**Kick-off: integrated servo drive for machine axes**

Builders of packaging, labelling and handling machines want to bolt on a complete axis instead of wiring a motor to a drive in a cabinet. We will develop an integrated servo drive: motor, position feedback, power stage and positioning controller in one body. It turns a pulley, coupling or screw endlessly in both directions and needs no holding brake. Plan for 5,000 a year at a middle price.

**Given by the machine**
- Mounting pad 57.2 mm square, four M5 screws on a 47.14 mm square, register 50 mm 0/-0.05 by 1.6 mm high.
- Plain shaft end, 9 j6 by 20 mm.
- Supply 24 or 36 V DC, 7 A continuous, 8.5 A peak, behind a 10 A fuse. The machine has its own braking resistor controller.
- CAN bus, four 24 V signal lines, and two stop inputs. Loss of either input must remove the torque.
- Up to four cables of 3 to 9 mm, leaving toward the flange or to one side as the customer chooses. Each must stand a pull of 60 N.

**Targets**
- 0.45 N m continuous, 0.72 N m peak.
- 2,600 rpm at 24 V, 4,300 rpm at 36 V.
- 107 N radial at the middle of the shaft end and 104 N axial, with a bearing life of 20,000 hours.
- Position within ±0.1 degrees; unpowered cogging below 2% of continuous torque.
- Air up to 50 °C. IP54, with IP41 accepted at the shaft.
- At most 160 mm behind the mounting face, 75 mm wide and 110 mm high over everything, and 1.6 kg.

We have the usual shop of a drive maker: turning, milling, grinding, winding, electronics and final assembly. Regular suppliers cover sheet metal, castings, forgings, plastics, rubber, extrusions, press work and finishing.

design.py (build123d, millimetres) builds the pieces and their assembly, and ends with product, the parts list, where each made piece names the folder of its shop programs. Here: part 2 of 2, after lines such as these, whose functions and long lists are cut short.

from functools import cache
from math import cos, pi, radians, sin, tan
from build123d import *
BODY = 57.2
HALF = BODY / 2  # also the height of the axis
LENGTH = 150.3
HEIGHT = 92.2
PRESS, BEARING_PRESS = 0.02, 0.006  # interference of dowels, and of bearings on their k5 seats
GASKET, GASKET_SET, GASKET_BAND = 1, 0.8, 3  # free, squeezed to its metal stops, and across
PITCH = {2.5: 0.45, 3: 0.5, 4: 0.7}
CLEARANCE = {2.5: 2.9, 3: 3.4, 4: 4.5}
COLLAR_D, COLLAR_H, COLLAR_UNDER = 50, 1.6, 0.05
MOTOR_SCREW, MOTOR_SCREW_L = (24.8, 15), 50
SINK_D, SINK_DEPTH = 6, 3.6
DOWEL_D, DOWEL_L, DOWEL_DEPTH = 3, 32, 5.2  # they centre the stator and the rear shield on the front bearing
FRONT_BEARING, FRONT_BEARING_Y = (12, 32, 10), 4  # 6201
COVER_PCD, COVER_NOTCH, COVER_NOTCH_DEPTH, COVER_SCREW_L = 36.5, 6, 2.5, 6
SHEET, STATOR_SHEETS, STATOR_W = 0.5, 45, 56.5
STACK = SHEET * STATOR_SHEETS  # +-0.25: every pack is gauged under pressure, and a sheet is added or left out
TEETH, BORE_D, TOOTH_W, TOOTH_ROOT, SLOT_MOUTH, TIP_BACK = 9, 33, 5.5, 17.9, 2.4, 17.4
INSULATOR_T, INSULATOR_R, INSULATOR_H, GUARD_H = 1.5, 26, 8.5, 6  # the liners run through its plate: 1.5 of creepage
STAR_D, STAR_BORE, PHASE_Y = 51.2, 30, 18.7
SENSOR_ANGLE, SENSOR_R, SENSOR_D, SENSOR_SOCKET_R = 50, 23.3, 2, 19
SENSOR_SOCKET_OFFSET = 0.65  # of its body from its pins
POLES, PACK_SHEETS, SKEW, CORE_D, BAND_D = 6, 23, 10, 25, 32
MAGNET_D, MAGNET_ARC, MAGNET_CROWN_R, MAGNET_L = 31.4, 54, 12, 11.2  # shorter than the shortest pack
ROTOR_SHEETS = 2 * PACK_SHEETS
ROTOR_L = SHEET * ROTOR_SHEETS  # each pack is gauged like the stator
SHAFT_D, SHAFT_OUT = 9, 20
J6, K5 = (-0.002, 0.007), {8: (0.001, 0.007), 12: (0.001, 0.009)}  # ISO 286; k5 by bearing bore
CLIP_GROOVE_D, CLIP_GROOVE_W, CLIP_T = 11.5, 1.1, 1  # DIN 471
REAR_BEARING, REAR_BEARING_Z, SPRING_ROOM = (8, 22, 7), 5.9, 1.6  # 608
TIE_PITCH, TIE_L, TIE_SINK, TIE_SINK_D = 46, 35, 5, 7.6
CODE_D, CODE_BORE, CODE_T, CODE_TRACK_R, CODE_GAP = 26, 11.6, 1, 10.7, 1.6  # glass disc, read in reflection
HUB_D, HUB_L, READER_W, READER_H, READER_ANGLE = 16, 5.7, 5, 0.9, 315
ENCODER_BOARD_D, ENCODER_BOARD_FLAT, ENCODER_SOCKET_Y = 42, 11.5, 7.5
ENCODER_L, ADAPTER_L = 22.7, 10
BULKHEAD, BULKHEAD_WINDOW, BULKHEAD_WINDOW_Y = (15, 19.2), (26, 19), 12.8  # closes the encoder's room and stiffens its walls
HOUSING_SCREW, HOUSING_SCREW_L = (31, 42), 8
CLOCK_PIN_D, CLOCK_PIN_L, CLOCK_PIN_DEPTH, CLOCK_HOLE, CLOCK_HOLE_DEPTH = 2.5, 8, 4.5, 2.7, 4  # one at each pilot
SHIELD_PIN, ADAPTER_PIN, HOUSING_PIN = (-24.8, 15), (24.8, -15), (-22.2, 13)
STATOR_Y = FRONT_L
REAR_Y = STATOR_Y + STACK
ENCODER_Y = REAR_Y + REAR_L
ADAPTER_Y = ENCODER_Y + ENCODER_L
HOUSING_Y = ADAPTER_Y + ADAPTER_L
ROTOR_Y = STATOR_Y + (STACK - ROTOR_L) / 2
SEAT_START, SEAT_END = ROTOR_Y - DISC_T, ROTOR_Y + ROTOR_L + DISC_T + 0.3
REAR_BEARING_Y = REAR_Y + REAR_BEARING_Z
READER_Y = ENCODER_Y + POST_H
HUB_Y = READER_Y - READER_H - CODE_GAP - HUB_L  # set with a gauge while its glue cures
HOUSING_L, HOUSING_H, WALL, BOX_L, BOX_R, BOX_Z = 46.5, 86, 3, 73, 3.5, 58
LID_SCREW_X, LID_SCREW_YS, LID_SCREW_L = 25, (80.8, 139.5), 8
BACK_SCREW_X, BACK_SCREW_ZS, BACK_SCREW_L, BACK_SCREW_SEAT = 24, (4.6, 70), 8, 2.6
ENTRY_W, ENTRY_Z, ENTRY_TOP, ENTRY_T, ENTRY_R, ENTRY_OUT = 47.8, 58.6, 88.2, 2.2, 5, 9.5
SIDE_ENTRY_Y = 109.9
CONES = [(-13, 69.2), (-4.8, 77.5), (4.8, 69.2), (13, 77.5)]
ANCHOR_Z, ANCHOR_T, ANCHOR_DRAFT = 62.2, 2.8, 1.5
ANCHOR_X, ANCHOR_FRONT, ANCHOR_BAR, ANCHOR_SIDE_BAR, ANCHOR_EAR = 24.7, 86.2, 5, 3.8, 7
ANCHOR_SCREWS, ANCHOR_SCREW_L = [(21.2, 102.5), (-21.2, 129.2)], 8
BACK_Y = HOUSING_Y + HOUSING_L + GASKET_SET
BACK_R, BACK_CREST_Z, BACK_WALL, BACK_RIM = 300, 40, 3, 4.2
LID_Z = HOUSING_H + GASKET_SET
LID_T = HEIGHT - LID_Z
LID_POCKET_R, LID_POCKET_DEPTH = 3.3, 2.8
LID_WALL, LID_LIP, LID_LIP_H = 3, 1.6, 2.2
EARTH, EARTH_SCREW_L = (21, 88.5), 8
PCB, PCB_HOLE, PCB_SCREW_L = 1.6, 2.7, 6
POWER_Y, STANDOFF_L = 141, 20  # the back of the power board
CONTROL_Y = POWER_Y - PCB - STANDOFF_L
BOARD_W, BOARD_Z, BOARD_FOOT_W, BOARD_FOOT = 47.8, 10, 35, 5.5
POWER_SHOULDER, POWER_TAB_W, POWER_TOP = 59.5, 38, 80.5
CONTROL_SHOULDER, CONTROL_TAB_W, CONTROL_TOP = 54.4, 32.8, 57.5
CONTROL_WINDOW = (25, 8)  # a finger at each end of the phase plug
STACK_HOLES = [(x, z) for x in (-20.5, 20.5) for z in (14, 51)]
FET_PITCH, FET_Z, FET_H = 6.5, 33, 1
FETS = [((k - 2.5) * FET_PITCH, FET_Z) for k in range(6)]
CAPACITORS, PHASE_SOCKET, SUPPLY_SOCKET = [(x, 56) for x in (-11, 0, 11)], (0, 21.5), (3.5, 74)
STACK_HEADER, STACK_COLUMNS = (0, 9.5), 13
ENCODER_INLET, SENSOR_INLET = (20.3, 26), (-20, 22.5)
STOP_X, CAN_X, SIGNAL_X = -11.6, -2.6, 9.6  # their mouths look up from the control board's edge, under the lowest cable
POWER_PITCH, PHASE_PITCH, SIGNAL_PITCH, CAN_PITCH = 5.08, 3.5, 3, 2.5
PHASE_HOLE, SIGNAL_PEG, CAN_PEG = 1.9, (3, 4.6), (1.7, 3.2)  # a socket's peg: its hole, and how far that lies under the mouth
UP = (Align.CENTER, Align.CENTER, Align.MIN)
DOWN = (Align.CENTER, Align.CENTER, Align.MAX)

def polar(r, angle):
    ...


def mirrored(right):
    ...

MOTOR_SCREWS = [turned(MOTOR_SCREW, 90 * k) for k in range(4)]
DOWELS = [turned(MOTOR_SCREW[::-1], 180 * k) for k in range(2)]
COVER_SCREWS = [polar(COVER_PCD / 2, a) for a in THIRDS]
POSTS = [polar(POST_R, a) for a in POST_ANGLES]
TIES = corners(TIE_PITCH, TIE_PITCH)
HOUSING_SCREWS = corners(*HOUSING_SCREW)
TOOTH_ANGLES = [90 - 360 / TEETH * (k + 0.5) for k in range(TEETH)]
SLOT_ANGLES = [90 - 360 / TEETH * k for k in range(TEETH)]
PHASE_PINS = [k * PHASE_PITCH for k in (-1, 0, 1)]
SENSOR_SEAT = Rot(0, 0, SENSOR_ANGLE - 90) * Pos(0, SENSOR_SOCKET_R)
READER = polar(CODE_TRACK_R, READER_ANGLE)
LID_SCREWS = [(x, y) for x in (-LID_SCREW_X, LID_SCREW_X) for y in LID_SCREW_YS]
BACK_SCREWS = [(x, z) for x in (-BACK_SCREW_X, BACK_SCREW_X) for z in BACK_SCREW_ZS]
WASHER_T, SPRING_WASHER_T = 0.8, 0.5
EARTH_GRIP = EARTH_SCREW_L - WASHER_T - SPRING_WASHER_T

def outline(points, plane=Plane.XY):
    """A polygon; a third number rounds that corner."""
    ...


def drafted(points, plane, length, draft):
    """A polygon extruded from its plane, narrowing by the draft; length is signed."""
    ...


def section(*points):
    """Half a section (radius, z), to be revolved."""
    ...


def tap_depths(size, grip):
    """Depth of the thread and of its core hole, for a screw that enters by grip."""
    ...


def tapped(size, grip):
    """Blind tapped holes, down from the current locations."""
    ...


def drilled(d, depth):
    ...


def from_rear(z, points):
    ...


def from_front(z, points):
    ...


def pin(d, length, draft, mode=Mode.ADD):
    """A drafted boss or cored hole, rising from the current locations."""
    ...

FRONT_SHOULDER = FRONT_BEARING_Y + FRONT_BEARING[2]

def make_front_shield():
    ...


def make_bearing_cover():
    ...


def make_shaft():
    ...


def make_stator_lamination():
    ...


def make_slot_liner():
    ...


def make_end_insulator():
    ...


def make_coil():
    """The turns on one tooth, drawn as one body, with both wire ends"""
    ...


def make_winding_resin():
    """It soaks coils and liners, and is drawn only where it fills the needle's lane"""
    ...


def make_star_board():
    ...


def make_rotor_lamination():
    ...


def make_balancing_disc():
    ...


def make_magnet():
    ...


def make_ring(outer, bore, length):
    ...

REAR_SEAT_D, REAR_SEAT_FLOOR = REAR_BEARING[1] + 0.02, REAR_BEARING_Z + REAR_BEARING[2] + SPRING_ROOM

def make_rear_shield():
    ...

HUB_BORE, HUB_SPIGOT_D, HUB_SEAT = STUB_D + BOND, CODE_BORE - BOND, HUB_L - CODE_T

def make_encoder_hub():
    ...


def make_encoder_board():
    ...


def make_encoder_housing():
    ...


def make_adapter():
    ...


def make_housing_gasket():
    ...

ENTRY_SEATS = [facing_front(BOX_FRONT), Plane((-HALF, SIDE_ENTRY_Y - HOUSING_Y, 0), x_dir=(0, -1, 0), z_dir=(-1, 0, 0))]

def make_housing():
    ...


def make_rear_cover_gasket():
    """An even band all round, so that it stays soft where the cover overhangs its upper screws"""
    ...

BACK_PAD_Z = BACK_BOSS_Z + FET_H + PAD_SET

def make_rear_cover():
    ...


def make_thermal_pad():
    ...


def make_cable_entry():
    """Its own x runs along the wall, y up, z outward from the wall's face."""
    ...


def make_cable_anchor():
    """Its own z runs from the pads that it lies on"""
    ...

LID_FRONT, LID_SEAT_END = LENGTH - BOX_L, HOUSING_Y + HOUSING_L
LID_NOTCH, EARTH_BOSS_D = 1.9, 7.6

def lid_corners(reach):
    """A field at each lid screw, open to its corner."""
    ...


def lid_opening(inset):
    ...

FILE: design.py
def make_lid_gasket():
    with BuildPart() as gasket:
        with BuildSketch():
            with Locations((0, LID_FRONT)):
                Rectangle(BODY, LID_SEAT_END - LID_FRONT, align=(Align.CENTER, Align.MIN))
            add(lid_corners(LID_NOTCH), mode=Mode.SUBTRACT)
            add(outline(lid_opening(GASKET_BAND)), mode=Mode.SUBTRACT)
            with Locations(EARTH):
                Circle(EARTH_BOSS_D / 2 + 0.2, mode=Mode.SUBTRACT)
        extrude(amount=GASKET)
    return gasket.part


@cache
def lid_casting():
    """Its own z runs from the gasket's face."""
    rear = LENGTH - BACK_R + (BACK_R**2 - (LID_Z - BACK_CREST_Z) ** 2) ** 0.5
    plan = [(-HALF, LID_FRONT, BOX_R), (HALF, LID_FRONT, BOX_R), (HALF, rear, 1.5), (-HALF, rear, 1.5)]
    floor, roof = LID_T - LID_POCKET_DEPTH, LID_T - LID_WALL
    with BuildPart() as pads:  # the corners land on metal and limit the gasket's squeeze
        with BuildSketch():
            add(outline([*plan[:2], (HALF, LID_SEAT_END), (-HALF, LID_SEAT_END)]))
            add(lid_corners(1), mode=Mode.INTERSECT)
        extrude(amount=-GASKET_SET)
    with BuildPart() as hollow:
        add(drafted(lid_opening(WALL + 0.15 + LID_LIP), Plane.XY.offset(-LID_LIP_H), LID_LIP_H + roof, 4))
        fillet(hollow.faces().sort_by(Axis.Z)[-1].edges(), 0.6)
    with BuildPart() as casting:
        extrude(outline(plan), LID_T, taper=2)
        with Locations(Pos(0, LENGTH - BACK_R, BACK_CREST_Z - LID_Z) * Rot(0, 90, 0)):
            Cylinder(BACK_R - 0.02, 2 * BODY, mode=Mode.INTERSECT)
        fillet(casting.faces().sort_by(Axis.Z)[-1].edges(), 0.6)
        add(pads.part)
        # A lip pilots it in the box
        add(drafted(lid_opening(WALL + 0.15), Plane.XY, -LID_LIP_H, 3))
        add(hollow.part, mode=Mode.SUBTRACT)
        with from_front(roof, [EARTH]):
            pin(EARTH_BOSS_D, tap_depths(4, EARTH_GRIP)[1] + 2.2 - LID_WALL, 3)
        # The screw heads lie in pockets, open to the corners in front and to the sides at the rear
        for x, y in LID_SCREWS:
            way, r = 1 if x > 0 else -1, LID_POCKET_R
            near, far = (y + r, y - 3 * r) if y < SIDE_ENTRY_Y else (y - r, y + r)
            pocket = [(x - way * r, near, r - 0.1), (x + way * 3 * r, near), (x + way * 3 * r, far), (x - way * r, far, r - 0.1)]
            add(drafted(pocket, Plane.XY.offset(LID_T), -LID_POCKET_DEPTH, 4), mode=Mode.SUBTRACT)
        with from_front(floor, LID_SCREWS):
            pin(CLEARANCE[3] + 0.3, floor + GASKET_SET, 3, Mode.SUBTRACT)
    return casting.part


def make_lid():
    with BuildPart() as lid:
        add(lid_casting())
        with from_rear(LID_T, [EARTH]):
            tapped(4, EARTH_GRIP)
    return lid.part


# ---------------------------------------------------------------- boards

def board_outline(shoulder, tab, top):
    """The foot passes between the housing's lower bosses, the tab between its ledges."""
    right = [(BOARD_FOOT_W / 2, BOARD_FOOT), (BOARD_FOOT_W / 2, BOARD_Z), (BOARD_W / 2, BOARD_Z), (BOARD_W / 2, shoulder), (tab / 2, shoulder), (tab / 2, top)]
    return outline([(*p, 1) for p in mirrored(right)])


def make_power_board():
    with BuildPart() as board:
        extrude(board_outline(POWER_SHOULDER, POWER_TAB_W, POWER_TOP), PCB)
        with from_rear(PCB, STACK_HOLES):
            drilled(PCB_HOLE, PCB)
        with from_rear(PCB, [(PHASE_SOCKET[0] + x, PHASE_SOCKET[1]) for x in PHASE_PINS]):
            drilled(PHASE_HOLE, PCB)
    return board.part


def make_control_board():
    with BuildPart() as board:
        extrude(board_outline(CONTROL_SHOULDER, CONTROL_TAB_W, CONTROL_TOP), PCB)
        with from_rear(PCB, STACK_HOLES):
            drilled(PCB_HOLE, PCB)
        for (d, down), xs in ((SIGNAL_PEG, (STOP_X, SIGNAL_X)), (CAN_PEG, (CAN_X - CAN_PITCH / 2, CAN_X + CAN_PITCH / 2))):
            with from_rear(PCB, [(x, CONTROL_TOP - down) for x in xs]):
                drilled(d, PCB)
        with BuildSketch():
            with Locations(PHASE_SOCKET):
                RectangleRounded(*CONTROL_WINDOW, 3)
        extrude(amount=PCB, mode=Mode.SUBTRACT)
    return board.part


# ---------------------------------------------------------------- bought parts

def make_cap_screw(d, length):
    """ISO 4762"""
    head, key = {2.5: (4.5, 2), 3: (5.5, 2.5), 4: (7, 3)}[d]
    with BuildPart() as screw:
        revolve(section((0, -length), (0.38 * d, -length), (d / 2, 0.12 * d - length), (d / 2, 0), (head / 2, 0), (head / 2, d, 0.1 * d), (0, d)), Axis.Z)
        with BuildSketch(Plane.XY.offset(d)):
            RegularPolygon(key / 2, 6, major_radius=False)
        extrude(amount=-0.55 * d, mode=Mode.SUBTRACT)
    return screw.part


def make_pan_screw(d, length):
    """ISO 7045"""
    head, high = {2.5: (5, 2.1), 3: (5.6, 2.4), 4: (8, 3.1)}[d]
    with BuildPart() as screw:
        revolve(section((0, -length), (0.38 * d, -length), (d / 2, 0.12 * d - length), (d / 2, 0), (head / 2, 0), (head / 2, high, 0.55 * high), (0, high)), Axis.Z)
        with BuildSketch(Plane.XY.offset(high)):
            Rectangle(d, 0.25 * d)
            Rectangle(0.25 * d, d)
        extrude(amount=-0.55 * high, mode=Mode.SUBTRACT)
    return screw.part


def make_dowel(d, length):
    """ISO 2338"""
    with BuildPart() as dowel:
        Cylinder(d / 2, length, align=UP)
        chamfer(dowel.edges().filter_by(GeomType.CIRCLE), d / 10)
    return dowel.part


def make_bearing_rings(bore, outside, width):
    land, rings = bore + 0.32 * (outside - bore), []
    for inner, outer, edge, bead, mode in ((bore, land, 0, 0.6, Mode.ADD), (land + 0.2, outside, -1, 0.65, Mode.SUBTRACT)):
        with BuildPart() as ring:
            add(make_ring(outer, inner, width))
            chamfer(ring.edges().filter_by(GeomType.CIRCLE).group_by(SortBy.RADIUS)[edge], 0.3)
            with Locations((0, 0, width / 2)):
                Torus(land / 2, bead, mode=mode)
        rings.append(ring.part)
    return rings


def make_circlip():
    """DIN 471, 12 x 1"""
    with BuildPart() as clip:
        with BuildSketch():
            with Locations((0, -0.4)):
                Circle(7.2)
            with Locations((0, 7.2)):
                RectangleRounded(6.6, 3.6, 1.2)
                with GridLocations(3.8, 1, 2, 1):
                    Circle(0.75, mode=Mode.SUBTRACT)
                Rectangle(1, 6, mode=Mode.SUBTRACT)
            Circle(CLIP_GROOVE_D / 2, mode=Mode.SUBTRACT)
        extrude(amount=CLIP_T)
    return clip.part


def make_wave_spring():
    """Three waves, 2.7 high when free, 23 to 36 N in its room of 1.6 +-0.25."""
    inner, outer, strip, steps = 8.6, REAR_SEAT_D / 2, 0.25, 18
    rise = SPRING_ROOM + 0.2 - strip
    with BuildPart() as spring:
        for half in (0, 180):
            for angle in (half + 180 * k / steps for k in range(steps + 1)):
                with BuildSketch(Plane(Rot(0, 0, angle) * Location(Plane.XZ))):
                    with Locations((inner, rise * (1 - cos(radians(3 * angle))) / 2)):
                        Rectangle(outer - inner, strip, align=Align.MIN)
            loft()
    return spring.part


def make_standoff():
    with BuildPart() as standoff:
        with BuildSketch():
            RegularPolygon(2.25, 6, major_radius=False)
        extrude(amount=STANDOFF_L)
        Cylinder(1.25, PCB_SCREW_L, align=DOWN)
        with Locations((0, 0, STANDOFF_L)):
            drilled(2.5, PCB_SCREW_L)
    return standoff.part


def make_block(length, width, height):
    with BuildPart() as block:
        Box(length, width, height, align=UP)
    return block.part


def make_can(d, height, edge):
    with BuildPart() as can:
        Cylinder(d / 2, height, align=UP)
        chamfer(can.edges().filter_by(GeomType.CIRCLE), edge)
    return can.part


def keyed_nose(width, depth, y, play):
    """The outline of a plug's nose, with its key."""
    with BuildSketch() as nose:
        with Locations((0, y)):
            Rectangle(width + play, depth + play)
        with Locations((width / 4, y - depth / 2)):
            Rectangle(1.2 + play, 0.6 + play)
    return nose.sketch


# Width, depth, middle, height and depth of the mouth; the plug's height over the board; the radius of their corners
SUPPLY_SOCKET_SIZES = (2 * POWER_PITCH + 2, 8.6, 0.5, 12, 8.3, 22.3, 0.3)
PHASE_SOCKET_SIZES = (11.9, 5.2, 0, 10, 6, 22, 2)
ENCODER_SOCKET_SIZES = (13.9, 4.5, -0.55, 6, 4.5, 8, 0.3)
SENSOR_SOCKET_SIZES = (7.4, 4.9, SENSOR_SOCKET_OFFSET, 5.9, 4.5, 7.5, 0.3)


def make_socket(width, depth, y, height, mouth, mated, radius):
    with BuildPart() as socket:
        with BuildSketch():
            with Locations((0, y)):
                RectangleRounded(width, depth, radius)
        extrude(amount=height)
        extrude(Pos(0, 0, height) * keyed_nose(width - 2, depth - 1.8, y, 0.1), -mouth, mode=Mode.SUBTRACT)
    return socket.part


def make_plug(width, depth, y, height, mouth, mated, radius):
    with BuildPart() as plug:
        with BuildSketch(Plane.XY.offset(height)):
            with Locations((0, y)):
                RectangleRounded(width - 1, depth, radius)
        extrude(amount=mated - height)
        extrude(Pos(0, 0, height) * keyed_nose(width - 2, depth - 1.8, y, 0), 0.2 - mouth)
    return plug.part


def make_edge_socket(columns, pitch, rim, length):
    """Two rows, lying on the board; the mouth is at its own y = 0, the catch for the plug's latch on its free side."""
    height = pitch + 4.4
    with BuildPart() as socket:
        Box(columns * pitch + rim, length, height, align=(Align.CENTER, Align.MAX, Align.MIN))
        with Locations((0, -2, height)):
            Box(1.4, 2, 1.4, align=UP)
        with BuildSketch(Plane.XZ):
            with Locations((0, height / 2)):
                with GridLocations(pitch, pitch, columns, 2):
                    Rectangle(pitch - 0.5, pitch - 0.5)
        extrude(amount=7, mode=Mode.SUBTRACT)
    return socket.part


def make_header(columns, pitch, bars, post, length):
    """Two rows of posts in insulating bars (foot, height)."""
    with BuildPart() as header:
        for z, height in bars:
            with Locations((0, 0, z)):
                Box(columns * pitch, pitch + 2.2, height, align=UP)
        with GridLocations(pitch, pitch, columns, 2):
            Box(post, post, length, align=UP)
    return header.part


def make_receptacle(columns, pitch, width, height, post):
    with BuildPart() as receptacle:
        Box(columns * pitch, width, height, align=UP)
        with Locations((0, 0, height)):
            with GridLocations(pitch, pitch, columns, 2):
                Box(post + 0.1, post + 0.1, height - 1, align=DOWN, mode=Mode.SUBTRACT)
    return receptacle.part


# ---------------------------------------------------------------- places

def rearward(y, x=0.0, z=HALF):
    """A piece whose own z runs to the rear."""
    return Location(Plane((x, y, z), x_dir=(-1, 0, 0), z_dir=(0, 1, 0)))


def forward(y, x=0.0, z=HALF):
    """A piece whose own z runs to the front."""
    return Location(Plane((x, y, z), x_dir=(1, 0, 0), z_dir=(0, -1, 0)))


def service_loop(start, end, radius, angle, sweep, straight, aside=0.0, steps=14):
    """A lead's points and headings. It swings out by radius toward angle while it coils by sweep; straight stretches its ends, aside shifts its middle along the axis."""
    def point(t):
        ease, swell = t * t * (3 - 2 * t), sin(pi * t) ** 2
        x, z = polar(radius * swell, angle + sweep * (t - 0.5))
        span = Vector(end) - Vector(start)
        return Vector(start) + (span.X * ease + x, span.Y * (t + straight * sin(2 * pi * t) / (2 * pi)) + aside * swell, span.Z * ease + z)

    return [(tuple(point(k / steps)), tuple((point((k + 0.01) / steps) - point((k - 0.01) / steps)).normalized())) for k in range(steps + 1)]


if __name__ == "__main__":
    stator_lamination, rotor_lamination, insulator, liner, coil, magnet = make_stator_lamination(), make_rotor_lamination(), make_end_insulator(), make_slot_liner(), make_coil(), make_magnet()
    disc, resin, clock_pin, anchor_screw = make_balancing_disc(), make_winding_resin(), make_dowel(CLOCK_PIN_D, CLOCK_PIN_L), make_pan_screw(2.5, ANCHOR_SCREW_L)
    front_inner, front_outer = make_bearing_rings(*FRONT_BEARING)
    rear_inner, rear_outer = make_bearing_rings(*REAR_BEARING)
    entry, dowel, standoff, mosfet, capacitor = make_cable_entry(), make_dowel(DOWEL_D, DOWEL_L), make_standoff(), make_block(5, 6, FET_H), make_can(10, 16.5, 0.5)
    cover_screw, motor_screw, tie_screw, housing_screw = make_cap_screw(2.5, COVER_SCREW_L), make_cap_screw(3, MOTOR_SCREW_L), make_cap_screw(4, TIE_L), make_cap_screw(3, HOUSING_SCREW_L)
    board_screw, back_screw, lid_screw = make_pan_screw(2.5, PCB_SCREW_L), make_pan_screw(3, BACK_SCREW_L), make_pan_screw(3, LID_SCREW_L)
    encoder_socket, encoder_plug = make_socket(*ENCODER_SOCKET_SIZES), make_plug(*ENCODER_SOCKET_SIZES)
    phase_socket, phase_plug = make_socket(*PHASE_SOCKET_SIZES), make_plug(*PHASE_SOCKET_SIZES)
    sensor_socket, sensor_plug = make_socket(*SENSOR_SOCKET_SIZES), make_plug(*SENSOR_SOCKET_SIZES)
    star_y, power_face, control_face = REAR_Y + INSULATOR_H, POWER_Y - PCB, CONTROL_Y - PCB
    phase_outlet, phase_inlet = rearward(star_y + PCB, 0, HALF + PHASE_Y), forward(power_face, *PHASE_SOCKET)
    sensor_outlet, sensor_inlet = rearward(star_y + PCB) * SENSOR_SEAT * Pos(0, -SENSOR_SOCKET_OFFSET), forward(control_face, *SENSOR_INLET) * Rot(0, 0, -90)
    encoder_outlet, encoder_inlet = rearward(READER_Y + PCB, 0, HALF + ENCODER_SOCKET_Y), forward(control_face, *ENCODER_INLET) * Rot(0, 0, 90)
    squeeze = (GASKET - GASKET_SET) / 2

    assembly = Compound(children=[
        rearward(0) * make_front_shield(),  # Front shield-1
        rearward(-COLLAR_H) * make_bearing_cover(),  # Bearing cover-1
        *[forward(COVER_NOTCH_DEPTH - COLLAR_H) * Pos(p) * cover_screw for p in COVER_SCREWS],  # Cover screw
        *[rearward(SINK_DEPTH) * Pos(p) * Rot(180, 0, 0) * motor_screw for p in MOTOR_SCREWS],  # Motor screw
        *[rearward(STATOR_Y - DOWEL_DEPTH) * Pos(p) * dowel for p in DOWELS],  # Dowel
        rearward(FRONT_BEARING_Y) * front_outer,  # Front bearing outer ring-1
        rearward(FRONT_BEARING_Y) * front_inner,  # Front bearing inner ring-1
        rearward(FRONT_BEARING_Y - CLIP_T) * make_circlip(),  # Circlip-1
        rearward(0) * make_shaft(),  # Shaft-1
        *[rearward(ROTOR_Y + k * SHEET) * Rot(0, 0, SKEW * (k // PACK_SHEETS)) * rotor_lamination for k in range(ROTOR_SHEETS)],  # Rotor lamination
        *[rearward(ROTOR_Y + pack * (ROTOR_L - MAGNET_L)) * Rot(0, 0, 360 / POLES * (k + 0.5) + SKEW * pack) * magnet for pack in (0, 1) for k in range(POLES)],  # Rotor magnet
        *[rearward(y) * disc for y in (SEAT_START, ROTOR_Y + ROTOR_L)],  # Balancing disc
        rearward(ROTOR_Y) * make_ring(BAND_D, MAGNET_D, ROTOR_L),  # Rotor band-1
        rearward(REAR_BEARING_Y) * rear_inner,  # Rear bearing inner ring-1
        rearward(REAR_BEARING_Y) * rear_outer,  # Rear bearing outer ring-1
        rearward(REAR_BEARING_Y + REAR_BEARING[2] - 0.1) * make_wave_spring(),  # Wave spring-1
        *[rearward(STATOR_Y + k * SHEET) * stator_lamination for k in range(STATOR_SHEETS)],  # Stator lamination
        *[rearward(STATOR_Y - INSULATOR_T) * Rot(0, 0, a) * liner for a in SLOT_ANGLES],  # Slot liner
        forward(STATOR_Y) * insulator,  # End insulator-1
        rearward(REAR_Y) * insulator,  # End insulator-2
        *[rearward(STATOR_Y + STACK / 2) * Rot(0, 0, a) * coil for a in TOOTH_ANGLES],  # Stator coil
        *[rearward(STATOR_Y - INSULATOR_T) * Rot(0, 0, a) * resin for a in SLOT_ANGLES],  # Winding resin
        rearward(star_y) * make_star_board(),  # Star board-1
        rearward(REAR_Y + INSULATOR_T) * Pos(polar(SENSOR_R, SENSOR_ANGLE)) * make_can(SENSOR_D, INSULATOR_H - INSULATOR_T, 0.1),  # Winding sensor-1
        phase_outlet * phase_socket,  # Phase socket-1
        phase_outlet * phase_plug,  # Phase plug-1
        sensor_outlet * sensor_socket,  # Sensor socket-1
        sensor_outlet * sensor_plug,  # Sensor plug-1
        rearward(REAR_Y) * make_rear_shield(),  # Rear shield-1
        rearward(ENCODER_Y - CLOCK_PIN_DEPTH) * Pos(SHIELD_PIN) * clock_pin,  # Clocking pin-1
        rearward(ADAPTER_Y + CLOCK_PIN_DEPTH - CLOCK_PIN_L) * Pos(ADAPTER_PIN) * clock_pin,  # Clocking pin-2
        rearward(HOUSING_Y - CLOCK_PIN_DEPTH) * Pos(HOUSING_PIN) * clock_pin,  # Clocking pin-3
        rearward(HUB_Y) * make_encoder_hub(),  # Encoder hub-1
        rearward(HUB_Y + HUB_SEAT) * make_ring(CODE_D, CODE_BORE, CODE_T),  # Code disc-1
        forward(READER_Y + PCB) * make_encoder_board(),  # Encoder board-1
        forward(READER_Y) * Pos(READER) * Rot(0, 0, READER_ANGLE) * make_block(READER_W, READER_W, READER_H),  # Angle sensor-1
        encoder_outlet * encoder_socket,  # Encoder socket-1
        encoder_outlet * encoder_plug,  # Encoder plug-1
        *[rearward(READER_Y + PCB) * Pos(p) * board_screw for p in POSTS],  # Board screw
        rearward(ENCODER_Y) * make_encoder_housing(),  # Encoder housing-1
        rearward(ADAPTER_Y) * make_adapter(),  # Adapter-1
        *[rearward(ADAPTER_Y + ADAPTER_L - TIE_SINK) * Pos(p) * tie_screw for p in TIES],  # Adapter screw
        rearward(HOUSING_Y - GASKET_SET - squeeze) * make_housing_gasket(),  # Housing gasket-1
        Pos(0, HOUSING_Y, 0) * make_housing(),  # Housing-1
        *[rearward(HOUSING_Y + WALL) * Pos(p) * housing_screw for p in HOUSING_SCREWS],  # Housing screw
        rearward(BACK_Y - GASKET_SET - squeeze, 0, 0) * make_rear_cover_gasket(),  # Rear cover gasket-1
        rearward(BACK_Y, 0, 0) * make_rear_cover(),  # Rear cover-1
        *[rearward(BACK_Y + BACK_SCREW_SEAT, *p) * back_screw for p in BACK_SCREWS],  # Rear cover screw
        forward(BACK_Y + BACK_PAD_Z, 0, FET_Z) * make_thermal_pad(),  # Thermal pad-1
        forward(POWER_Y, 0, 0) * make_power_board(),  # Power board-1
        *[rearward(POWER_Y, *p) * mosfet for p in FETS],  # MOSFET
        *[forward(power_face, *p) * capacitor for p in CAPACITORS],  # Bus capacitor
        forward(power_face, *SUPPLY_SOCKET) * make_socket(*SUPPLY_SOCKET_SIZES),  # Supply socket-1
        forward(power_face, *SUPPLY_SOCKET) * make_plug(*SUPPLY_SOCKET_SIZES),  # Supply plug-1
        phase_inlet * phase_socket,  # Phase socket-2
        phase_inlet * phase_plug,  # Phase plug-2
        forward(power_face, *STACK_HEADER) * make_header(STACK_COLUMNS, 2.54, [(0, 2.5), (8.5, 2.5)], 0.64, 17),  # Stacking header-1
        *[forward(power_face, *p) * standoff for p in STACK_HOLES],  # Standoff
        forward(CONTROL_Y, 0, 0) * make_control_board(),  # Control board-1
        rearward(CONTROL_Y, *STACK_HEADER) * make_receptacle(STACK_COLUMNS, 2.54, 5.1, 8.5, 0.64),  # Stacking socket-1
        encoder_inlet * encoder_socket,  # Encoder socket-2
        encoder_inlet * encoder_plug,  # Encoder plug-2
        sensor_inlet * sensor_socket,  # Sensor socket-2
        sensor_inlet * sensor_plug,  # Sensor plug-2
        forward(control_face, SIGNAL_X, CONTROL_TOP) * make_edge_socket(3, SIGNAL_PITCH, 3.65, 9.9),  # Signal socket-1
        forward(control_face, CAN_X, CONTROL_TOP) * make_edge_socket(2, CAN_PITCH, 0.95, 13.2),  # CAN socket-1
        forward(control_face, STOP_X, CONTROL_TOP) * make_edge_socket(1, SIGNAL_PITCH, 3.65, 9.9),  # Stop socket-1
        *[forward(control_face, *p) * board_screw for p in STACK_HOLES],  # Board screw
        Pos(0, 0, ANCHOR_Z) * make_cable_anchor(),  # Cable anchor-1
        *[Pos(*p, ANCHOR_Z + ANCHOR_T) * anchor_screw for p in ANCHOR_SCREWS],  # Anchor screw
        *[Pos(0, HOUSING_Y, 0) * Location(seat) * entry for seat in ENTRY_SEATS],  # Cable entry
        Pos(0, 0, LID_Z - GASKET) * make_lid_gasket(),  # Lid gasket-1
        Pos(0, 0, LID_Z) * make_lid(),  # Lid-1
        *[Pos(*p, HEIGHT - LID_POCKET_DEPTH) * lid_screw for p in LID_SCREWS],  # Lid screw
        Pos(*EARTH, HEIGHT) * make_ring(9, 4.3, WASHER_T),  # Earth washer-1
        Pos(*EARTH, HEIGHT + WASHER_T) * make_ring(9, 4.3, SPRING_WASHER_T),  # Earth spring washer-1
        Pos(*EARTH, HEIGHT + WASHER_T + SPRING_WASHER_T) * make_pan_screw(4, EARTH_SCREW_L),  # Earth screw-1
    ])

    def copies(name, last, first=1):
        return [f"{name}-{k}" for k in range(first, last + 1)]

    def put(names, way=(0, 1, 0), travel=40):
        return {"put": [names] if isinstance(names, str) else names, "from": list(way), "travel": travel}

    def made(folder, material, finish, **more):
        return {"folder": folder, "material": material, "finish": finish, **more}

    def bought(name, material, finish, grams, **more):
        return {"bought": name, "material": material, "finish": finish, "grams": grams, **more}

    def cable(d, finish, points):
        return {"d": d, "finish": finish, "through": [["frame", list(p), list(heading)] for p, heading in points]}

    def tail(seat, sizes, x=0.0):
        """Where a lead leaves its plug."""
        return tuple((seat * Pos(x, sizes[2], sizes[5])).position)

    FRONT, REAR, ABOVE = (0, -1, 0), (0, 1, 0), (0, 0, 1)
    CAST, BLACK = "aluminium A380", "#38353a paint"
    stator_sheets, rotor_sheets, coils, liners, magnets = copies("Stator lamination", STATOR_SHEETS), copies("Rotor lamination", ROTOR_SHEETS), copies("Stator coil", TEETH), copies("Slot liner", TEETH), copies("Rotor magnet", 2 * POLES)
    discs, resins, clock_pins = copies("Balancing disc", 2), copies("Winding resin", TEETH), copies("Clocking pin", 3)
    bulkhead_y, sensor_tail = ENCODER_Y + BULKHEAD[1], tail(sensor_outlet, SENSOR_SOCKET_SIZES)
    on_boards = {"Encoder board-1": ["Angle sensor-1", "Encoder socket-1"],
                 "Power board-1": [*copies("MOSFET", 6), *copies("Bus capacitor", len(CAPACITORS)), "Supply socket-1", "Phase socket-2", "Stacking header-1"],
                 "Control board-1": ["Stacking socket-1", "Encoder socket-2", "Sensor socket-2", "Signal socket-1", "CAN socket-1", "Stop socket-1"],
                 "Star board-1": ["Winding sensor-1", "Phase socket-1", "Sensor socket-1", *coils]}
    plugged = [("Supply", 1), *[(kind, k) for kind in ("Phase", "Encoder", "Sensor") for k in (1, 2)]]

    product = {
        "name": "Integrated servo drive, 57 mm flange",
        "yearly": 5000,
        "pieces": {
            "Front shield": made("front_shield", CAST, BLACK),  # the flange face and the fits are masked and stay bright
            "Bearing cover": made("bearing_cover", "free-cutting steel 11SMnPb30", "blackened steel"),
            "Shaft": made("shaft", "steel C45", "steel"),
            "Rotor lamination": made("rotor_lamination", "electrical steel M400-50A", "steel"),
            "Balancing disc": made("balancing_disc", "brass C260", "brass"),
            "Stator lamination": made("stator_lamination", "electrical steel M400-50A", "#4c4b4d paint"),  # the faces bear bonding varnish, and only the rim is painted
            "End insulator": made("end_insulator", "PA6-GF30", "#e6dfc8 plastic"),
            "Star board": made("star_board", "FR4", "green"),
            "Rear shield": made("rear_shield", CAST, BLACK),
            "Encoder hub": made("encoder_hub", "brass C360", "brass"),
            "Encoder board": made("encoder_board", "FR4", "green"),
            "Encoder housing": made("encoder_housing", CAST, BLACK),
            "Adapter": made("adapter", CAST, BLACK),
            "Housing gasket": made("housing_gasket", "rubber NBR", "black rubber"),
            "Housing": made("housing", CAST, "aluminium"),
            "Rear cover gasket": made("rear_cover_gasket", "rubber NBR", "#9a9a9c rubber"),  # 60 Shore A
            "Rear cover": made("rear_cover", CAST, "aluminium"),
            "Thermal pad": made("thermal_pad", "silicone", "#7fa6c9 rubber"),  # a filled, heat-conducting grade
            "Power board": made("power_board", "FR4", "green"),
            "Control board": made("control_board", "FR4", "green"),
            "Cable anchor": made("cable_anchor", "zinc", "zinc"),
            "Cable entry": made("cable_entry", "rubber EPDM", "#38353a rubber"),
            "Lid gasket": made("lid_gasket", "rubber NBR", "#9a9a9c rubber"),  # self-adhesive toward the lid
            "Lid": made("lid", CAST, "aluminium"),
            "Front bearing outer ring": {"bought": "BEARING 6201"},  # both bearings are 2Z, shielded and greased for life
            "Front bearing inner ring": {"bought": "BEARING 6201"},
            "Rear bearing outer ring": {"bought": "BEARING 608"},
            "Rear bearing inner ring": {"bought": "BEARING 608"},

            "Circlip": bought("circlip DIN 471 12 x 1", "spring steel", "blackened steel", 0.5, flexible=True),
            "Wave spring": bought("lapped wave spring 22 x 17.2 x 0.25 for bearing 608, 2.7 free, 29 N at 1.6", "spring steel", "blackened steel", 0.3, flexible=True),
            "Rotor magnet": bought("neodymium arc magnet N42SH, crown R12, bore R12.5, 11.2 long", "neodymium", "nickel", 3.3),
            "Rotor band": bought("glass fibre banding tape 0.3, resin impregnated", "glass fibre", "#c9b877 plastic", 1.2),
            "Slot liner": bought("aramid slot liner paper 0.25, creased", "aramid paper", "#efe6c4 plastic", 0.16),
            "Stator coil": bought("enamelled copper winding wire 1.0, class H, 17 turns", "copper", "copper", 9),
            "Winding resin": bought("epoxy impregnating resin, class H", "epoxy", "#b9772e plastic", 0.8),
            "Winding sensor": bought("NTC thermistor 10k, glass bead in a sleeve, 200 C", "glass", "#1a1a1a plastic", 0.1),
            "Code disc": bought("glass code disc 26 x 11.6 x 1, 256 sine periods and absolute track", "glass", "chrome", 1.1),
            "Angle sensor": bought("reflective optical absolute encoder chip iC-PZ2656, 5 V, read to 14 bit", "epoxy", "black plastic", 0.1),
            "MOSFET": bought("MOSFET CSD19502Q5B, 80 V 100 A, SON 5 x 6", "epoxy", "black plastic", 0.1),
            "Bus capacitor": bought("hybrid polymer capacitor 180 uF 63 V, 3.5 A ripple, 10 x 16.5", "aluminium", "#1d2a52 plastic", 2),
            "Supply socket": bought("keyed board socket 5.08, 2 poles, 12 A", "PA6", "#3f9b4f plastic", 1.2),
            "Supply plug": bought("keyed crimp plug 5.08, 2 poles, 12 A", "PA6", "#3f9b4f plastic", 2),
            "Phase socket": bought("keyed board socket MR30, 3 poles, 15 A, 30 A peak", "PA6", "#e3b505 plastic", 1.1),
            "Phase plug": bought("keyed cable plug MR30, 3 poles, 15 A, 30 A peak", "PA6", "#e3b505 plastic", 1.4),
            "Sensor socket": bought("keyed board socket Molex SPOX 5267, 2 poles, 105 C", "PA6", "white plastic", 0.2),
            "Sensor plug": bought("keyed crimp plug Molex SPOX 5264, 2 poles, 105 C", "PA6", "white plastic", 0.2),
            "Encoder socket": bought("keyed board socket JST PH, 6 poles", "PA6", "white plastic", 0.3),
            "Encoder plug": bought("keyed crimp plug JST PH, 6 poles", "PA6", "white plastic", 0.3),
            "Stacking header": bought(f"stacking pin header 2 x {STACK_COLUMNS}, 2.54", "PBT", "black plastic", 2.6),
            "Stacking socket": bought(f"board socket 2 x {STACK_COLUMNS}, 2.54", "PBT", "black plastic", 2),
            "Signal socket": bought("latching right-angle board socket Micro-Fit 3.0, 6 poles", "PA6", "black plastic", 1.3),
            "CAN socket": bought("latching right-angle board socket Nano-Fit 2.5, 4 poles", "PA6", "white plastic", 0.7),
            "Stop socket": bought("latching right-angle board socket Micro-Fit 3.0, 2 poles", "PA6", "black plastic", 0.6),
            "Standoff": bought("hexagon standoff M2.5 x 20, male and female", "brass", "brass", 2.9, threads=[
                {"male": True, "d": 2.5, "pitch": PITCH[2.5], "from": [0, 0, 0], "to": [0, 0, -PCB_SCREW_L]},
                {"male": False, "d": 2.5, "pitch": PITCH[2.5], "from": [0, 0, STANDOFF_L], "to": [0, 0, STANDOFF_L - PCB_SCREW_L]}]),
            "Dowel": {"bought": f"ISO2338 {DOWEL_D}x{DOWEL_L}"},
            "Clocking pin": {"bought": f"ISO2338 {CLOCK_PIN_D}x{CLOCK_PIN_L}"},
            "Cover screw": {"bought": f"ISO4762 M2.5x{COVER_SCREW_L}", "finish": "zinc steel"},
            "Motor screw": {"bought": f"ISO4762 M3x{MOTOR_SCREW_L}", "finish": "zinc steel"},
            "Adapter screw": {"bought": f"ISO4762 M4x{TIE_L}", "finish": "zinc steel"},
            "Housing screw": {"bought": f"ISO4762 M3x{HOUSING_SCREW_L}", "finish": "zinc steel"},
            "Board screw": {"bought": f"ISO7045 M2.5x{PCB_SCREW_L}", "finish": "zinc steel"},
            "Anchor screw": {"bought": f"ISO7045 M2.5x{ANCHOR_SCREW_L}", "finish": "zinc steel"},
            "Rear cover screw": {"bought": f"ISO7045 M3x{BACK_SCREW_L}", "finish": "zinc steel"},
            "Lid screw": {"bought": f"ISO7045 M3x{LID_SCREW_L}", "finish": "zinc steel"},
            "Earth screw": {"bought": f"ISO7045 M4x{EARTH_SCREW_L}", "finish": "zinc steel"},
            "Earth washer": {"bought": "ISO7089 M4", "finish": "zinc steel"},
            "Earth spring washer": {"bought": "DIN137 M4", "finish": "zinc steel"},  # drawn pressed flat
        },
        "bodies": {
            "frame": ["Front shield-1"],
            "rotor": ["Shaft-1", *rotor_sheets, *discs, *magnets, "Rotor band-1", "Front bearing inner ring-1", "Rear bearing inner ring-1", "Circlip-1", "Encoder hub-1", "Code disc-1"],
        },
        # All screws but those of lid and earth are set with medium thread locker, which the list leaves out
        "joins": [
            *[[sheet, "Shaft-1", "press"] for sheet in rotor_sheets + discs],  # on the knurl
            *[[m, discs[k // POLES], "glue"] for k, m in enumerate(magnets)],
            *[["Rotor band-1", m, "glue"] for m in magnets],
            ["Front bearing inner ring-1", "Shaft-1", "press"], ["Rear bearing inner ring-1", "Shaft-1", "press"], ["Circlip-1", "Shaft-1", "snap"],
            *[[r, coils[k - side], "glue"] for k, r in enumerate(resins) for side in (0, 1)],
            *[[r, liner, "glue"] for r, liner in zip(resins, liners)],
            *[[p, part, "press"] for p, part in zip(clock_pins, ("Rear shield-1", "Adapter-1", "Adapter-1"))],
            ["Lid gasket-1", "Lid-1", "glue"],
            ["Thermal pad-1", "Rear cover-1", "glue"],  # it clings by its own tacky face, and the board clamps it
            ["Encoder hub-1", "Shaft-1", "glue"], ["Code disc-1", "Encoder hub-1", "glue"],
            *[[a, b, "glue"] for a, b in zip(stator_sheets, stator_sheets[1:])],  # bonding varnish
            *[[d, "Front shield-1", "press"] for d in copies("Dowel", 2)],
            *[[part, board, "solder"] for board, parts in on_boards.items() for part in parts],
            # The plugs hold by their contact springs and detents, and come off by hand
            *[[f"{kind} plug-{k}", f"{kind} socket-{k}", "press"] for kind, k in plugged],
        ],
        "tolerances": {
            "Front shield": {"features": [{"at": [COLLAR_D / 2, 0, -COLLAR_H / 2], "size": [-COLLAR_UNDER, 0]}]},
            "Shaft": {"features": [{"at": [SHAFT_D / 2, 0, -SHAFT_OUT / 4], "size": list(J6)},
                                   *[{"at": [(bore + BEARING_PRESS) / 2, 0, y + width / 2], "size": [round(limit - BEARING_PRESS, 3) for limit in K5[bore]]}
                                     for (bore, _, width), y in ((FRONT_BEARING, FRONT_BEARING_Y), (REAR_BEARING, REAR_BEARING_Y))]]},
        },
        "joints": [{"name": "shaft", "type": "hinge", "on": "frame", "moves": "rotor", "at": [0, FRONT_SHOULDER, HALF], "axis": [0, -1, 0]}],
        # Warm, 0.044 N m for each ampere of crest current: 7.2 A rms continuous, 11.7 A rms peak; 4300 rpm at 36 V
        # At rated torque the copper (0.084 ohm a phase, cold) loses 18 W, the whole drive 26 W; flanged to a machine in air of 50 C, the winding stays under its limit of 110 C
        "drives": [{"joint": "shaft", "by": [stator_sheets[STATOR_SHEETS // 2], "Rotor magnet-1"], "rated": 0.45, "peak": 0.72, "speed": 4300 * 6, "brake": False}],
        "tools": [{"on": "Shaft-1", "at": [0, -SHAFT_OUT / 2, HALF], "payload_kg": 10.9}],
        # Rails: 24 or 36 V DC, 7 A and 8.5 A peak, from outside behind a 10 A fuse, to the 12 A supply plug, the bus capacitors (63 V) and the bridge (80 V);
        #   braking energy goes back out by that plug, to the machine's braking resistor controller across the supply; without one, the controller trips at 44 V,
        #   and a 5 kW surge diode holds the bus under 55 V; on a reversed supply this diode blows the outside fuse;
        #   a 1 A fuse on the power board feeds all else: 12 V 0.2 A to the gate drivers; 5 V 0.3 A to the encoder, and from that 3.3 V 0.15 A to the logic;
        #   24 V 0.2 A (0.5 V less on a 24 V supply; limited to 0.25 A in a short) to the four signal lines and their sensors.
        # Motor: three half bridges, 15 A phase plugs (30 A peak), three leads of 1 mm2, star board, nine coils.
        # Winding sensor: star board, two-core lead, an analogue input of the controller, which cuts the torque at 110 C.
        # Encoder: code disc, angle sensor, six twisted cores of 0.05 mm2 (5 V, 0 V, SPI), control board; the disc's run-out is measured and stored at the final test, for +-0.05 degrees.
        # Limit and reference switches, lamp: signal socket; its outputs are held off until the controller runs, and feed their lines through diodes. Machine controller: CAN socket, of another family.
        # Stop: each pin of the stop socket lights an optocoupler (on from 15 V, off up to 4.5 V), whose loss clears a latch and opens one of two switches in series in the gate drivers' 12 V.
        #   Only a new enable sets the latches again; the controller reads both inputs and the rail behind each switch. No brake, no fan.
        # Each lead has a turn of slack, so that it is plugged in the open, with the electronics held behind the housing.
        "cables": [
            *[cable(1.9, colour, service_loop(tail(phase_outlet, PHASE_SOCKET_SIZES, -x), tail(phase_inlet, PHASE_SOCKET_SIZES, x), 21, 262, -370, 0.55, -x))
              for x, colour in zip(PHASE_PINS, ("#b3261e plastic", "#e0b400 plastic", "#1f4fa8 plastic"))],
            cable(2, "grey plastic", service_loop(tail(encoder_outlet, ENCODER_SOCKET_SIZES), tail(encoder_inlet, ENCODER_SOCKET_SIZES), 19.4, 205, -352, 1.05)),
            cable(1.4, "white plastic", [(sensor_tail, REAR), *service_loop((sensor_tail[0] + 1, bulkhead_y, sensor_tail[2]), tail(sensor_inlet, SENSOR_SOCKET_SIZES), 23, 3, 254, 1.15, -2)]),
        ],
        "order": [
            {"group": "rotor", "steps": [
                {"put": ["Shaft-1"]},
                put(discs[0], REAR, 50),
                *[put(sheet, REAR, 50) for sheet in rotor_sheets[:PACK_SHEETS]],  # they are pressed on as one pack
                put(magnets[:POLES], REAR, 50),
                *[put(sheet, REAR, 40) for sheet in rotor_sheets[PACK_SHEETS:]],
                put(magnets[POLES:], REAR, 40), put(discs[1], REAR, 26),
                {"put": ["Rotor band-1"], "in_place": "wound"},
                put(["Rear bearing inner ring-1", "Rear bearing outer ring-1"], REAR, 20)]},
            {"group": "star board", "steps": [{"put": ["Star board-1"]}, put("Winding sensor-1", FRONT, 8), put(["Phase socket-1", "Sensor socket-1"], REAR, 12)]},
            {"group": "stator", "steps": [
                {"put": stator_sheets[:1]},
                *[put(sheet, REAR, 5) for sheet in stator_sheets[1:]],
                put(liners, REAR, 26), put("End insulator-1", FRONT, 10), put("End insulator-2", REAR, 10),
                {"put": coils, "in_place": "wound"},
                put("@star board", REAR, 10),
                {"put": resins, "in_place": "poured"}]},
            {"group": "rear shield", "steps": [{"put": ["Rear shield-1"]}, put("Wave spring-1", FRONT, 16), put(clock_pins[0], REAR, 8)]},
            {"group": "adapter", "steps": [{"put": ["Adapter-1"]}, put(clock_pins[1], FRONT, 8), put(clock_pins[2], REAR, 8)]},
            {"group": "lid", "steps": [{"put": ["Lid-1"]}, put("Lid gasket-1", (0, 0, -1), 8)]},
            {"group": "encoder board", "steps": [{"put": ["Encoder board-1"]}, put("Angle sensor-1", FRONT, 5), put("Encoder socket-1", REAR, 8)]},
            {"group": "power board", "steps": [{"put": ["Power board-1"]}, put(on_boards["Power board-1"][:6], REAR, 5), put(on_boards["Power board-1"][6:], FRONT, 20)]},
            {"group": "control board", "steps": [{"put": ["Control board-1"]}, put("Stacking socket-1", REAR, 10), put(on_boards["Control board-1"][1:], FRONT, 10)]},
            {"group": "electronics", "steps": [
                {"put": ["Rear cover-1"]}, put("Rear cover gasket-1", FRONT, 5), put("Thermal pad-1", FRONT, 8), put("@power board", FRONT, 10),
                put(copies("Standoff", 4), FRONT, 25), put("@control board", FRONT, 25), put(copies("Board screw", 7, 4), FRONT, 10),
                put(["Phase plug-2", "Encoder plug-2", "Sensor plug-2"], FRONT, 25)]},  # their leads hang out of the housing by then
            {"put": ["Front shield-1"]},
            put(copies("Dowel", 2), REAR, 8),
            put(["Front bearing outer ring-1", "Front bearing inner ring-1"], FRONT, 18),
            put("@rotor", REAR, 50),
            put("Circlip-1", FRONT, 26),
            put("Bearing cover-1", FRONT, 26),
            put(copies("Cover screw", 3), FRONT, 10),
            put("@stator", REAR, 58),
            put("@rear shield", REAR, 28),
            put(copies("Motor screw", 4), FRONT, 57),
            put(["Phase plug-1", "Sensor plug-1"], REAR, 14),
            put("Encoder hub-1", REAR, 14), put("Code disc-1", REAR, 8),
            put("@encoder board", REAR, 8), put(copies("Board screw", 3), REAR, 10), put("Encoder plug-1", REAR, 8),
            put("Encoder housing-1", REAR, 24), put("@adapter", REAR, 8), put(copies("Adapter screw", 4), REAR, 42),
            put("Housing gasket-1", REAR, 6), put("Housing-1", REAR, 25), put(copies("Housing screw", 4), REAR, 55),
            put("Cable anchor-1", ABOVE, 28), put(copies("Anchor screw", 2), ABOVE, 32),
            put("@electronics", REAR, 40), put(copies("Rear cover screw", 4), REAR, 14),
            {"put": ["Supply plug-1"], "path": [[0, -22, 0], [0, 0, 24]]},
            put(copies("Cable entry", 2), ABOVE, 30),
            put("@lid", ABOVE, 12), put(copies("Lid screw", 4), ABOVE, 12),
            put("Earth washer-1", ABOVE, 5), put("Earth spring washer-1", ABOVE, 5), put("Earth screw-1", ABOVE, 12),
        ],
        "show": [*[{"move": {"shaft": 90 * k}, "seconds": 0.6} for k in (1, 2, 3, 4)], {"move": {"shaft": 1440}, "seconds": 2, "steady": True}, {"move": {"shaft": 0}, "seconds": 2}],
        "stands": False,
        "mounted": ["Front shield-1"],
        "spec": {
            "size": [BODY + ENTRY_OUT, LENGTH + SHAFT_OUT, None],
            "grams": 1450,
            "mates": [["Front shield-1", "NEMA 23"]],  # the hole square only: the collar is 50, not 38.1
            "loads": [{"on": "Shaft-1", "newtons": 107, "way": [0, 0, -1], "at": [0, -SHAFT_OUT / 2, HALF]}, {"on": "Shaft-1", "newtons": 104, "way": [0, -1, 0], "at": [0, -SHAFT_OUT, HALF]},
                      {"joint": "shaft", "newton_metres": 0.72},
                      {"on": "Cable anchor-1", "newtons": 60, "way": [0, -1, 0], "at": [CONES[1][0], ANCHOR_FRONT, CONES[1][1] - 4.5]},  # a pull on a cable, IEC 60335-1
                      {"on": "Cable anchor-1", "newtons": 60, "way": [-1, 0, 0], "at": [ANCHOR_SIDE_BAR - ANCHOR_X, SIDE_ENTRY_Y - CONES[1][0], CONES[1][1] - 4.5]}],
            "volts": 36, "watts": 250, "ip": 41,  # at the shaft; IP54 elsewhere
        },
    }
